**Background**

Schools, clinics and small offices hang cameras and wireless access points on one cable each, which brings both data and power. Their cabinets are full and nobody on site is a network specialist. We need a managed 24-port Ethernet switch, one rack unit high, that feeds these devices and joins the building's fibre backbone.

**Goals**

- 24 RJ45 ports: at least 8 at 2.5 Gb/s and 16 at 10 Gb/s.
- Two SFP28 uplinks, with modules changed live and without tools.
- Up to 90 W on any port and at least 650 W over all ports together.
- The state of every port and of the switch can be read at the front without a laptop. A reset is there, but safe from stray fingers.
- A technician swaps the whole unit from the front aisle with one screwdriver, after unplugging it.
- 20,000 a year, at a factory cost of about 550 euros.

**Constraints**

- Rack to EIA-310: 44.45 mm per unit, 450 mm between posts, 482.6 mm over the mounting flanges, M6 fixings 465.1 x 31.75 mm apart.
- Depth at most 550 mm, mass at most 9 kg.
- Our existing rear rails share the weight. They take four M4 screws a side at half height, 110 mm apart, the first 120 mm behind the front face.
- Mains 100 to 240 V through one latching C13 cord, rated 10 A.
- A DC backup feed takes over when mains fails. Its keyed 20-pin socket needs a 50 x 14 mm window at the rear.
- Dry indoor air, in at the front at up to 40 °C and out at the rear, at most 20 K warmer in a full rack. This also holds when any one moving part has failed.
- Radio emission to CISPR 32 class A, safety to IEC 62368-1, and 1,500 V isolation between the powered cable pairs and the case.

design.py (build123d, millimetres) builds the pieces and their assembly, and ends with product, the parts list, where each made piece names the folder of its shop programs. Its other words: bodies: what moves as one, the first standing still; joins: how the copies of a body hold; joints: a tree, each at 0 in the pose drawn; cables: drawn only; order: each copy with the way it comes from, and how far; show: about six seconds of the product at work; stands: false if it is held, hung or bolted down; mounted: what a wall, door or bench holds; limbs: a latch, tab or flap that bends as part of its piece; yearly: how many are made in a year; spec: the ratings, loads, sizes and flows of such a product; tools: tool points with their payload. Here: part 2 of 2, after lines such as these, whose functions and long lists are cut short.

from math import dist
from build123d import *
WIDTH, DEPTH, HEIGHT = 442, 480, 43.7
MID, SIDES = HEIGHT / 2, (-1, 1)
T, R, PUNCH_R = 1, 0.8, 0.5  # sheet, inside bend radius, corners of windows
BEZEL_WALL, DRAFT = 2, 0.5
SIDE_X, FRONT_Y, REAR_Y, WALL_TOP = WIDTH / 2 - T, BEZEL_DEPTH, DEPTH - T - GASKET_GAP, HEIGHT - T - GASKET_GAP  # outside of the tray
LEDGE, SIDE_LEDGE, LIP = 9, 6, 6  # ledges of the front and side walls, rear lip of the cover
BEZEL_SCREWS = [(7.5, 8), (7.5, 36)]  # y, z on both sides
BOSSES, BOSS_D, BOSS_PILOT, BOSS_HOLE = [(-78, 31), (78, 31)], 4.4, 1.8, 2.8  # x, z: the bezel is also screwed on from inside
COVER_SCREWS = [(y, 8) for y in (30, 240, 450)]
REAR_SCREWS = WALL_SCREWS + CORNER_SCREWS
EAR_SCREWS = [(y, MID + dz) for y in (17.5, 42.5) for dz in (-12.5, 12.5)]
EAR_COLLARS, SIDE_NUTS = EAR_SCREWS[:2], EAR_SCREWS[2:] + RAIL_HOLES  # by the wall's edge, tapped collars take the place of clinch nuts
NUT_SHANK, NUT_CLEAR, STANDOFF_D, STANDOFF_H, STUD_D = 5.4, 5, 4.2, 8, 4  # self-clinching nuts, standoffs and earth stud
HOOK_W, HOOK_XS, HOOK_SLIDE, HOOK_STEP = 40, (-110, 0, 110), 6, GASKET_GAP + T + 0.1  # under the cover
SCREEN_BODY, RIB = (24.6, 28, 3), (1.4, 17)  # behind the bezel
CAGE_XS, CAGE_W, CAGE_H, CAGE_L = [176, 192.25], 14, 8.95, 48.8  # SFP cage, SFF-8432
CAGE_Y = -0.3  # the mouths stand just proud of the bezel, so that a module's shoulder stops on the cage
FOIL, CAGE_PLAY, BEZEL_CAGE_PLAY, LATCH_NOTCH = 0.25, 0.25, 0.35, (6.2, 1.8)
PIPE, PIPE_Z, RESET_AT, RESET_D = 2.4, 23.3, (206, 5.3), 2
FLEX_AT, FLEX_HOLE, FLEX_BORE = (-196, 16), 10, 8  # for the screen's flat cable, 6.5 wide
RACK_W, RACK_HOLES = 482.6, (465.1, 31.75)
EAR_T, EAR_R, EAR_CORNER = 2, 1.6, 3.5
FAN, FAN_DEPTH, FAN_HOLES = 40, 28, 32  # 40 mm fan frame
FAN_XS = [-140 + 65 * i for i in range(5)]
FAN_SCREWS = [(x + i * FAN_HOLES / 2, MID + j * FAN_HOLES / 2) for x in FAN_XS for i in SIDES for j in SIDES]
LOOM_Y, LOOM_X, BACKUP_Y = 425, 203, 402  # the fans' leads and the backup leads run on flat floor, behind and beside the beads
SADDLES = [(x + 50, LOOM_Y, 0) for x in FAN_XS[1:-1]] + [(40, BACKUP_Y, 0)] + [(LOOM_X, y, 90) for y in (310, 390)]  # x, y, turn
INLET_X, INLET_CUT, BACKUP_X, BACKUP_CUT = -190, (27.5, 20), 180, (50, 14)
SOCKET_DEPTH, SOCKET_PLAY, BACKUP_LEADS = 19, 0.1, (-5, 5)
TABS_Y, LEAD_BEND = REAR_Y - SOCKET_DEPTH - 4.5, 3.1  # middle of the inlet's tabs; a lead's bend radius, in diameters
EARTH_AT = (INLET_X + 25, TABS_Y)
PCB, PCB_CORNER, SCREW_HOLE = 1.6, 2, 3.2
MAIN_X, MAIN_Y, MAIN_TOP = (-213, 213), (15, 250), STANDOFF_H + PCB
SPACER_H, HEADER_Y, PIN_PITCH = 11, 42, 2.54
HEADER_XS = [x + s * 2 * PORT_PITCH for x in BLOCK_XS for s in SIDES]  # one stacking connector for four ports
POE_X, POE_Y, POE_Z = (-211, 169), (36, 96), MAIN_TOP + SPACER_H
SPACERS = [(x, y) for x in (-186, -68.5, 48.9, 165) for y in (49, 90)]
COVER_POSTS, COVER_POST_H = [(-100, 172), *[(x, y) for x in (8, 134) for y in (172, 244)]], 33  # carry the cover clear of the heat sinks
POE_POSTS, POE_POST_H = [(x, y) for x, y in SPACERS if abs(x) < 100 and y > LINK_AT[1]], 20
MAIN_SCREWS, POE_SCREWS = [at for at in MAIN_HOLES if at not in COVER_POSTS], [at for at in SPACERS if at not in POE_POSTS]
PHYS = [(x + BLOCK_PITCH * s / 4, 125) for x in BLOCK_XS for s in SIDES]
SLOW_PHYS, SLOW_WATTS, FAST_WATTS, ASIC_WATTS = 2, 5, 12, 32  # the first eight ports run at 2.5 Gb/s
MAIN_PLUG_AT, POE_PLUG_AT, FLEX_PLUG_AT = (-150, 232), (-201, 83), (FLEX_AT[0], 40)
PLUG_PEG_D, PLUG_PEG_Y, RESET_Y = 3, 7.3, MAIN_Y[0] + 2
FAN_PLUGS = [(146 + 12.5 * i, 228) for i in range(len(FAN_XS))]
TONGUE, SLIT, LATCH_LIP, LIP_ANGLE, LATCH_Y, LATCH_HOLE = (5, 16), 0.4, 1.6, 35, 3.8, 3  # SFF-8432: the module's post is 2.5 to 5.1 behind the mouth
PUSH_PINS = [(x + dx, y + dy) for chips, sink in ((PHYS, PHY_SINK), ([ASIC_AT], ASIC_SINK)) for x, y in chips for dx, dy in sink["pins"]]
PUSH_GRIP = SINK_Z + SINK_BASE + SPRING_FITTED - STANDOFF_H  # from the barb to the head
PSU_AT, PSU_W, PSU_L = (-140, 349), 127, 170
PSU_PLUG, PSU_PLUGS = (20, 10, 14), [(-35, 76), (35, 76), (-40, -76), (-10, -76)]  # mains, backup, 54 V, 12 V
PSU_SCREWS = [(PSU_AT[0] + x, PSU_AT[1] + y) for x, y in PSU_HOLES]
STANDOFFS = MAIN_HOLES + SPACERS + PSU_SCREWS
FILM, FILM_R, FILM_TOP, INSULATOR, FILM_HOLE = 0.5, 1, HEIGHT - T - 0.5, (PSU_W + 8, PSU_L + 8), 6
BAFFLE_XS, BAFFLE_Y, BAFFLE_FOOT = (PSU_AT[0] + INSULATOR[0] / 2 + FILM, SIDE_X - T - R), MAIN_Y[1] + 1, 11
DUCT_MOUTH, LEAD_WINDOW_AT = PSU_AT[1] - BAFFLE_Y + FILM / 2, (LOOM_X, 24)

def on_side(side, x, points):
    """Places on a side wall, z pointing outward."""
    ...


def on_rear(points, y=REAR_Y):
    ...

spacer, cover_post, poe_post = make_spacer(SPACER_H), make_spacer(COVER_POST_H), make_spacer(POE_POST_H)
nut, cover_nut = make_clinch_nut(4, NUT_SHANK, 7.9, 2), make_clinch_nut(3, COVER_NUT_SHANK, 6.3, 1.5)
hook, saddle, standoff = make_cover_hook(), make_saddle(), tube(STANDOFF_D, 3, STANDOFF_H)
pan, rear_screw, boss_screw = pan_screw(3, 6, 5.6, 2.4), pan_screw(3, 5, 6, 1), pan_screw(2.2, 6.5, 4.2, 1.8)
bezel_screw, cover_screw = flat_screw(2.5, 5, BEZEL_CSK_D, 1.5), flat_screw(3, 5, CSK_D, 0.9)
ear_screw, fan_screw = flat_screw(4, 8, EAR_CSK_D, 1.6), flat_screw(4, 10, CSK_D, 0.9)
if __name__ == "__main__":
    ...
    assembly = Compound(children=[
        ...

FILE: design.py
        *[place * Rot(180, 0, 0) * cover_nut for s in SIDES for place in on_side(s, SIDE_X - T, COVER_SCREWS)],  # Cover nut
        *[Location((x, y, T), (0, 0, turn)) * saddle for x, y, turn in SADDLES],  # Wire saddle
        *[Location((x, y, 0)) * standoff for x, y in STANDOFFS],  # Standoff
        *[Location((x, y, MAIN_TOP)) * spacer for x, y in SPACERS],  # Spacer

        *[Location((x, y, MAIN_TOP)) * pan for x, y in MAIN_SCREWS],  # Board screw
        *[Location((x, y, POE_Z + PCB)) * pan for x, y in POE_SCREWS],  # PoE screw
        *[Location((x, y, MAIN_TOP)) * cover_post for x, y in COVER_POSTS],  # Cover post
        *[Location((x, y, POE_Z + PCB)) * poe_post for x, y in POE_POSTS],  # Short cover post
        *[Location((x, y, STANDOFF_H + PCB)) * pan for x, y in PSU_SCREWS],  # Supply screw
        *[place * fan_screw for place in on_rear(FAN_SCREWS)],  # Fan screw
        *[place * bezel_screw for s in SIDES for place in on_side(s, WIDTH / 2, BEZEL_SCREWS)],  # Bezel screw
        *[place * cover_screw for s in SIDES for place in on_side(s, WIDTH / 2, COVER_SCREWS)],  # Cover screw
        *[place * rear_screw for place in on_rear(REAR_SCREWS, REAR_Y + T)],  # Rear screw
        *[place * boss_screw for place in on_rear(BOSSES, FRONT_Y + T)],  # Boss screw
        *[place * ear_screw for s in SIDES for place in on_side(s, WIDTH / 2 + EAR_T, EAR_SCREWS)],  # Ear screw
    ])


def named(piece, count, first=1):
    return [f"{piece}-{i}" for i in range(first, first + count)]


def made(folder, material, finish, **more):
    return {"folder": folder, "material": material, "finish": finish, **more}


def bought(name, material, finish, grams, **more):
    return {"bought": name, "material": material, "finish": finish, "grams": grams, **more}


def thread(d, start, end, male=True, **more):
    return {"male": male, "d": d, "from": [0, 0, start], "to": [0, 0, end], **more}


def hex_spacer(height):
    return bought(f"hex spacer M3x{height}, male-female", "brass", "brass", round(0.17 * height, 1),
                  threads=[thread(3, 0, -6, pitch=0.5), thread(3, height, height - 7, False, pitch=0.5)])


def wire(d, colour, *points):
    """A lead that runs straight from point to point and rounds each corner with an arc."""
    points = [Vector(at) for at in points]
    ways = [(b - a).normalized() for a, b in zip(points, points[1:])]
    stops = [(points[0], ways[0])]
    for corner, before, after in zip(points[1:], ways, ways[1:]):
        reach = LEAD_BEND * d * (after - before).length / (after + before).length
        stops += [(corner - before * reach, before), (corner + after * reach, after)]
    stops.append((points[-1], ways[-1]))
    return {"d": d, "finish": f"{colour} plastic", "through": [["case", list(at), list(way)] for at, way in stops]}


def from_supply(plug, dx, row=0):
    """A lead rises out of a plug of the supply; the rear row rises over the front one."""
    return plug + (dx, -2.1 * row, 0), plug + (dx, -2.1 * row, LEAD_Z - 2 * row - plug.Z)


def to_loom(x, y):
    """A fan's lead runs straight out to the loom, or first round the supply."""
    corner = PSU_AT[0] + INSULATOR[0] / 2
    return [(x, y)] if x > corner else [(x, BEHIND_SUPPLY), (corner + 3, BEHIND_SUPPLY), (corner + 15, y)]


def plug_pins(columns):
    """Across, row and colour of each lead of a power plug with two rows."""
    return [(4.2 * (i - (columns - 1) / 2), row, colour) for i in range(columns) for row, colour in ((-1, "red"), (1, "black"))]


def put(copies, way=(0, 0, 1), travel=50):
    return {"put": copies, "from": list(way), "travel": travel}


def from_both_sides(piece, each, way=1, travel=15):
    return [put(named(piece, each, 1 + k * each), (way * side, 0, 0), travel) for k, side in enumerate(SIDES)]


GREY, STEEL = "#a6a8aa paint", "galvanised steel DX51D"
JACK = "shielded RJ45 jack block 1x8, 10GBASE-T magnetics, 90 W PoE, clear body"
RESET_NAME = "tactile switch 4.5 x 4.5 x 11, right angle"
INLET_NAME = "shielded IEC C14 inlet with V-Lock cord retention, snap-in, 250 V 10 A"
BACKUP_NAME = "shielded DC backup socket, 20 pins, keyed and latching, snap-in"
FAN_NAME = "fan 40 x 28 12 V 6 W 22 CFM 450 Pa PWM"
FANS, CHIPS, PINS, HEADERS = len(FAN_XS), len(PHYS), len(PUSH_PINS), len(HEADER_XS)
CHIP_COPIES = named("2.5G PHY", SLOW_PHYS) + named("10G PHY", CHIPS - SLOW_PHYS) + ["Switch chip-1"]
MAINS_IN, BACKUP_IN, POE_OUT, LOGIC_OUT = [Vector(*PSU_AT, STANDOFF_H + PCB + PSU_PLUG[2]) + Vector(at) for at in PSU_PLUGS]
LEAD_Z, FAN_LEAD_Z, BEHIND_SUPPLY = 36.5, 5.5, 441
FAN_LEADS = [(x + 19, LOOM_Y + 2.8 * (i - 2), LOOM_X + 2.8 * (i - 2), *plug) for i, (x, plug) in enumerate(zip(FAN_XS, FAN_PLUGS))]

product = {
    "name": "24-port 1U PoE switch",
    "yearly": 20000,
    "pieces": {
        # The blanks of tray, cover and ears are deburred and rounded along their outer edges before folding; holes for clinched parts stay sharp
        "Tray": made("tray", STEEL, GREY),
        "Cover": made("cover", STEEL, GREY),
        "Cover hook": made("cover_hook", STEEL, GREY),
        "Cover film": made("cover_film", "PC V0", "white plastic"),
        "Screen pad": made("screen_pad", "foam", "black"),
        "Bezel": made("bezel", "PC-ABS V0", "#b0b2b4 paint", inside="black plastic"),
        "Ear": made("ear", "galvanised steel S350GD", GREY),
        "SFP cage": made("sfp_cage", "nickel silver", "nickel", flexible=True),  # only its fingers and latch tongue flex
        "Light pipe": made("light_pipe", "PC", "clear", set=True),
        "Main board": made("main_board", "FR4", "green"),
        "PoE board": made("poe_board", "FR4", "green"),
        "PHY heat sink": made("phy_sink", "aluminium 6063-T6", "black anodised aluminium"),
        "Switch heat sink": made("switch_sink", "aluminium 6063-T6", "black anodised aluminium"),
        # The pads' silicone is ceramic-filled, 3 W/mK, and the gasket's foam conducts
        "PHY pad": made("phy_pad", "silicone", "blue rubber"),
        "Switch pad": made("switch_pad", "silicone", "blue rubber"),
        "Sink spring": made("sink_spring", "spring steel", "steel"),
        "Insulator": made("insulator", "PC V0", "white plastic"),
        "Air baffle": made("baffle", "PC V0", "black plastic"),

        "Gasket": made("gasket", "foam", "grey"),

        "Screen": bought("1.3 inch touch display module 3.3 V 0.2 W", "glass", "#0a0e2a plastic", 6),
        "Jack shield": bought(JACK, "brass", "tin", 14),
        "Jack body": bought(JACK, "PC V0", "clear", 50),
        "Jack contacts": {"bought": JACK, "material": "phosphor bronze", "finish": "gold"},
        "SFP socket": bought("SFP28 connector, 20 contacts", "PBT-GF30 V0", "black plastic", 1),
        "PoE header": bought("shrouded pin header 2x17, 16 places loaded, 2.54 mm, 3 A", "PBT-GF30 V0", "black plastic", 4),
        "PoE socket": bought("pin socket 2x17, 16 places loaded, 2.54 mm, 3 A", "PBT-GF30 V0", "black plastic", 3),
        "Link header": bought("shrouded pin header 2x3, 2.54 mm", "PBT-GF30 V0", "black plastic", 1),
        "Link socket": bought("pin socket 2x3, 2.54 mm", "PBT-GF30 V0", "black plastic", 0.6),
        "2.5G PHY": bought(f"quad 2.5GBASE-T PHY chip BGA-224 {SLOW_WATTS} W", "epoxy", "black plastic", 2.5),
        "10G PHY": bought(f"quad 10GBASE-T PHY chip BGA-224 {FAST_WATTS} W", "epoxy", "black plastic", 2.5),
        "Switch chip": bought(f"switch chip BGA-624 {ASIC_WATTS} W", "copper", "nickel", 14),
        "Reset switch": bought(RESET_NAME, "PA6", "black plastic", 0.15),
        "Reset button": bought(RESET_NAME, "PA6", "black plastic", 0.08),
        "Grommet": bought(f"grommet for a {FLEX_HOLE} mm hole, bore {FLEX_BORE}", "rubber", "black rubber", 0.2),
        "Push pin": bought(f"heat sink push pin 3 x {PUSH_GRIP:.1f}", "PA6", "black plastic", 0.2, flexible=True),
        "Power supply": bought("open-frame power supply 100-240 V 870 W with fuse and fused backup input, outputs 54 V and 12 V", "FR4", "#2c6b3f plastic", 1400),
        "Fan": bought(FAN_NAME, "PBT-GF30 V0", "black plastic", 35),
        "Fan rotor": bought(FAN_NAME, "PBT-GF30 V0", "black plastic", 15),
        "Mains inlet": bought(INLET_NAME, "PA6 V0", "black plastic", 9),
        "Inlet shield": bought(INLET_NAME, "brass", "tin", 4.5),
        "Backup socket": bought(BACKUP_NAME, "PA6 V0", "black plastic", 12),
        "Backup shield": bought(BACKUP_NAME, "brass", "tin", 6),
        "Earth stud": {"bought": "STUD M4x10"},
        "Toothed washer": bought("toothed washer DIN 6798 M4", "spring steel", "zinc steel", 0.2),
        "Earth lug": bought("ring terminal M4, 2.5 mm2", "copper", "tin", 1),
        "Earth nut": {"bought": "ISO4032 M4"},
        "Clinch nut": {"bought": "CLINCH M4"},
        "Cover nut": {"bought": "CLINCH M3"},
        "Wire saddle": bought("wire saddle 15 x 13.5, self-adhesive base 20 x 20", "PA6 V0", "white plastic", 1.2),
        "Standoff": {"bought": "STANDOFF M3x8"},
        "Spacer": hex_spacer(SPACER_H),
        "Cover post": hex_spacer(COVER_POST_H),
        "Short cover post": hex_spacer(POE_POST_H),
        # The machine screws carry a locking patch, all but the ears'
        "Board screw": {"bought": "ISO7045 M3x6"},
        "PoE screw": {"bought": "ISO7045 M3x6"},
        "Supply screw": {"bought": "ISO7045 M3x6"},
        "Fan screw": bought("thread-forming fan screw 4x10, undercut flat head", "steel", "zinc steel", 0.8, threads=[thread(4, -0.9, -10, pitch=-1.4)]),
        "Bezel screw": bought("countersunk cross screw M2.5x5", "steel", "zinc steel", 0.3, threads=[thread(2.5, -1.5, -5, pitch=0.45)]),
        "Cover screw": bought("countersunk cross screw M3x5, undercut head", "steel", "zinc steel", 0.4, threads=[thread(3, -0.9, -5, pitch=0.5)]),
        "Rear screw": bought("wafer head cross screw M3x5", "steel", "zinc steel", 0.4, threads=[thread(3, 0, -5, pitch=0.5)]),
        "Boss screw": {"bought": "TAPPING 2.2x6.5"},
        "Ear screw": bought("countersunk cross screw M4x8, undercut head", "steel", "zinc steel", 1, threads=[thread(4, -1.6, -8, pitch=0.7)]),
    },
    "bodies": {"case": ["Tray-1"], "button": ["Reset button-1"], **{f"rotor {i}": [f"Fan rotor-{i}"] for i in range(1, FANS + 1)}},
    "joins": [
        *[[part, "Tray-1", "press"] for part in named("Clinch nut", 2 * len(SIDE_NUTS)) + named("Cover nut", 6) + named("Standoff", len(STANDOFFS)) + ["Earth stud-1"]],
        *[[part, "Tray-1", "snap"] for part in ("Mains inlet-1", "Backup socket-1")],
        # Films, gasket, saddles, screen and its pad are stuck on with adhesive tape
        *[[part, "Tray-1", "glue"] for part in ["Insulator-1", "Air baffle-1"] + named("Gasket", 3) + named("Wire saddle", len(SADDLES))],
        *[[part, "Cover-1", "weld"] for part in named("Cover hook", len(HOOK_XS))],  # two spot welds each
        *[[part, "Cover-1", "glue"] for part in ("Cover film-1", "Gasket-4")],
        *[[part, "Main board-1", "solder"] for part in CHIP_COPIES + named("Jack body", 3) + named("SFP socket", 2) + named("SFP cage", 2) + named("PoE header", HEADERS)
          + ["Link header-1", "Reset switch-1"]],
        *[[part, "PoE board-1", "solder"] for part in named("PoE socket", HEADERS) + ["Link socket-1"]],
        *[[part, "Main board-1", "stake"] for part in named("Light pipe", 2)],
        *[[part, "Main board-1", "snap"] for part in named("Push pin", PINS)],
        # The pads cling to the sinks by their own tack; the springs hold them
        *[[pad, sink, "glue"] for pad, sink in zip(named("PHY pad", CHIPS), named("PHY heat sink", CHIPS))],
        ["Switch pad-1", "Switch heat sink-1", "glue"],
        ["Screen-1", "Bezel-1", "glue"],
        ["Screen pad-1", "Screen-1", "glue"],
    ],
    "joints": [
        {"name": "reset", "type": "slide", "on": "case", "moves": "button", "at": [RESET_AT[0], RESET_Y, RESET_AT[1]], "axis": [0, 1, 0], "range": [0, 0.25]},
        *[{"name": f"fan {i}", "type": "hinge", "on": "case", "moves": f"rotor {i}", "at": [x, REAR_Y, MID], "axis": [0, 1, 0]} for i, x in enumerate(FAN_XS, 1)],
    ],
    "limbs": [{"name": f"latch {i}", "of": f"SFP cage-{i}", "box": [[-TONGUE[0] / 2 - 0.1, -1, -2], [TONGUE[0] / 2 + 0.1, TONGUE[1], 2]],
               "at": [x, CAGE_Y + TONGUE[1], MAIN_TOP + FOIL / 2], "axis": [1, 0, 0], "range": [0, 6.5]} for i, x in enumerate(CAGE_XS, 1)],  # the module's 0.65 post passes at 5.8 degrees
    "cables": [
        # Mains and earth, 2.5 mm2, leave the inlet's tabs at right angles, in insulated flag receptacles; IEC 60320: live is on the left, looking into the inlet
        *[wire(3.4, colour, *from_supply(MAINS_IN, dx), (INLET_X + dx, TABS_Y, LEAD_Z), (INLET_X + dx, TABS_Y, MID + 1))
          for dx, colour in ((-7, "blue"), (7, "brown"))],
        wire(3.4, "green and yellow", (INLET_X, TABS_Y, MID - 1), (INLET_X, TABS_Y, 3.8), (EARTH_AT[0] - 14, TABS_Y, 3.8)),
        # 12 V, 4 x 0.8 mm2 a pole; 54 V, 2 x 1.5 mm2 a pole; backup, 4 mm2
        *[wire(2.1, colour, *from_supply(LOGIC_OUT, dx, row), (MAIN_PLUG_AT[0] + dx, MAIN_PLUG_AT[1] + 2.75 * row, LEAD_Z - 2 * row),
               (MAIN_PLUG_AT[0] + dx, MAIN_PLUG_AT[1] + 2.75 * row, MAIN_TOP + 10)) for dx, row, colour in plug_pins(4)],
        *[wire(2.8, colour, *from_supply(POE_OUT, dx, row), (POE_PLUG_AT[0] + dx, 245, LEAD_Z - 2 * row), (POE_PLUG_AT[0] + dx, 115, 27 - 2.1 * row),
               (POE_PLUG_AT[0] + dx, POE_Y[1] - 2, 27 - 2.1 * row)) for dx, row, colour in plug_pins(2)],
        *[wire(4, colour, *from_supply(BACKUP_IN - (0, dx / 2, 0), 0), *[(x, y - dx / 2, z) for x, y, z in ((-80, BACKUP_IN.Y, LEAD_Z), (-45, BACKUP_Y, 9), (110, BACKUP_Y, 9))],
               (BACKUP_X + dx, 435, MID), (BACKUP_X + dx, REAR_Y - SOCKET_DEPTH - 2, MID)) for dx, colour in zip(BACKUP_LEADS, ("red", "black"))],
        *[wire(2.5, "black", (x, REAR_Y - T - FAN_DEPTH, 12), *[(*at, FAN_LEAD_Z) for at in (*to_loom(x, y), (lane, y), (lane, BAFFLE_Y + 35))],
               (lane, BAFFLE_Y + 12, LEAD_WINDOW_AT[1]), (lane, BAFFLE_Y - 10 - (lane - LOOM_X) / 2, LEAD_WINDOW_AT[1]), (px, py, 28), (px, py, MAIN_TOP + 6))
          for x, y, lane, px, py in FAN_LEADS],
        *[wire(1, "orange", (x, BEZEL_WALL + SCREEN_BODY[2], FLEX_AT[1]), (x, FRONT_Y + 5, FLEX_AT[1]), (x, FLEX_PLUG_AT[1] - 10, MAIN_TOP + 1), (x, FLEX_PLUG_AT[1] - 3, MAIN_TOP + 1))
          for x in (FLEX_AT[0] + 1.1 * (i - 2.5) for i in range(6))],
    ],
    "order": [
        {"put": ["Tray-1"]},
        # Nuts, standoffs and stud are in fact pressed in before the tray is painted
        *from_both_sides("Clinch nut", len(SIDE_NUTS), -1), *from_both_sides("Cover nut", 3, -1),
        put(named("Standoff", len(STANDOFFS)) + ["Earth stud-1"], (0, 0, -1), 15),
        put(["Mains inlet-1", "Inlet shield-1", "Backup socket-1", "Backup shield-1"], (0, 1, 0), 35),
        put(["Grommet-1"], (0, -1, 0), 15),
        put(["Toothed washer-1"]), put(["Earth lug-1"]), put(["Earth nut-1"]),
        put(named("Fan", FANS) + named("Fan rotor", FANS)),
        put(named("Fan screw", len(FAN_SCREWS)), (0, 1, 0), 15),
        {"group": "main", "steps": [
            {"put": ["Main board-1"]},
            put(CHIP_COPIES + named("SFP socket", 2) + named("PoE header", HEADERS) + ["Link header-1"]),
            put(named("Jack shield", 3) + named("Jack body", 3) + named("Jack contacts", 3)),
            put(["Reset switch-1", "Reset button-1"], (0, 0, -1)),
            put(named("SFP cage", 2)), put(named("Light pipe", 2)),
            put(named("PHY pad", CHIPS) + ["Switch pad-1"]),
            put(named("PHY heat sink", CHIPS) + ["Switch heat sink-1"]),
            *[step for pin, spring in zip(named("Push pin", PINS), named("Sink spring", PINS))  # the barb keeps the spring on its pin
              for step in ({"group": pin.lower(), "steps": [{"put": [spring]}, put([pin], travel=25)]}, put([f"@{pin.lower()}"]))]]},
        {"put": ["@main"], "path": [[0, 22, 0], [0, 0, 50]]},
        put(named("Board screw", len(MAIN_SCREWS)) + named("Cover post", len(COVER_POSTS)) + named("Spacer", len(SPACERS))),
        # The screen's flat cable is locked into its connector while that lies open
        {"group": "front", "steps": [{"put": ["Bezel-1"]}, put(["Screen-1"], (0, 1, 0), 20), put(["Screen pad-1"], (0, 1, 0), 20)]},
        put(["@front"], (0, -1, 0), 20), *from_both_sides("Bezel screw", 2), put(named("Boss screw", len(BOSSES)), (0, 1, 0), 15),
        {"group": "poe", "steps": [{"put": ["PoE board-1"]}, put(named("PoE socket", HEADERS) + ["Link socket-1"], (0, 0, -1))]},
        put(["@poe"]), put(named("PoE screw", len(POE_SCREWS)) + named("Short cover post", len(POE_POSTS))),
        {"put": ["Air baffle-1"], "path": [[-SIDE_LEDGE, 0, 0], [0, 0, 50]]},
        put(named("Wire saddle", len(SADDLES)) + named("Gasket", 3)),
        put(["Insulator-1"]), put(["Power supply-1"]), put(named("Supply screw", len(PSU_SCREWS))),
        {"group": "lid", "steps": [{"put": ["Cover-1"]}, put(named("Cover hook", len(HOOK_XS)), (0, 0, -1)), put(["Cover film-1", "Gasket-4"], (0, 0, -1))]},
        {"put": ["@lid"], "path": [[0, HOOK_SLIDE, 0], [0, 0, 50]]}, put(named("Rear screw", len(REAR_SCREWS)), (0, 1, 0), 15), *from_both_sides("Cover screw", 3),
        *from_both_sides("Ear", 1), *from_both_sides("Ear screw", 4),
    ],
    "show": [{"move": {"reset": 0.25}, "seconds": 0.4}, {"move": {"reset": 0}, "seconds": 0.4}, {"light": True, "seconds": 1},
             {"move": {f"fan {i}": 1440 for i in range(1, FANS + 1)}, "light": True, "seconds": 4.5, "steady": True}],
    "stands": False,
    "mounted": ["Ear-1", "Ear-2"],
    "spec": {
        "size": [RACK_W, DEPTH, HEIGHT], "grams": 8000, "volts": 230, "watts": 870,  # it takes 100 to 240 V
        "mates": [["Ear-1", "rack 19 1U"], ["Jack body-1", "RJ45 jack"], ["SFP cage-1", "SFP cage"], ["Mains inlet-1", "C14"], ["Fan-1", "fan 40"]],
        "swap": {"pull": [0, -1, 0], "grip": "Ear-1", "tools": True},
        "air": {"in": [0, -1, 0], "watts": 220, "rise": 15, "inlet": 40},
    },
}
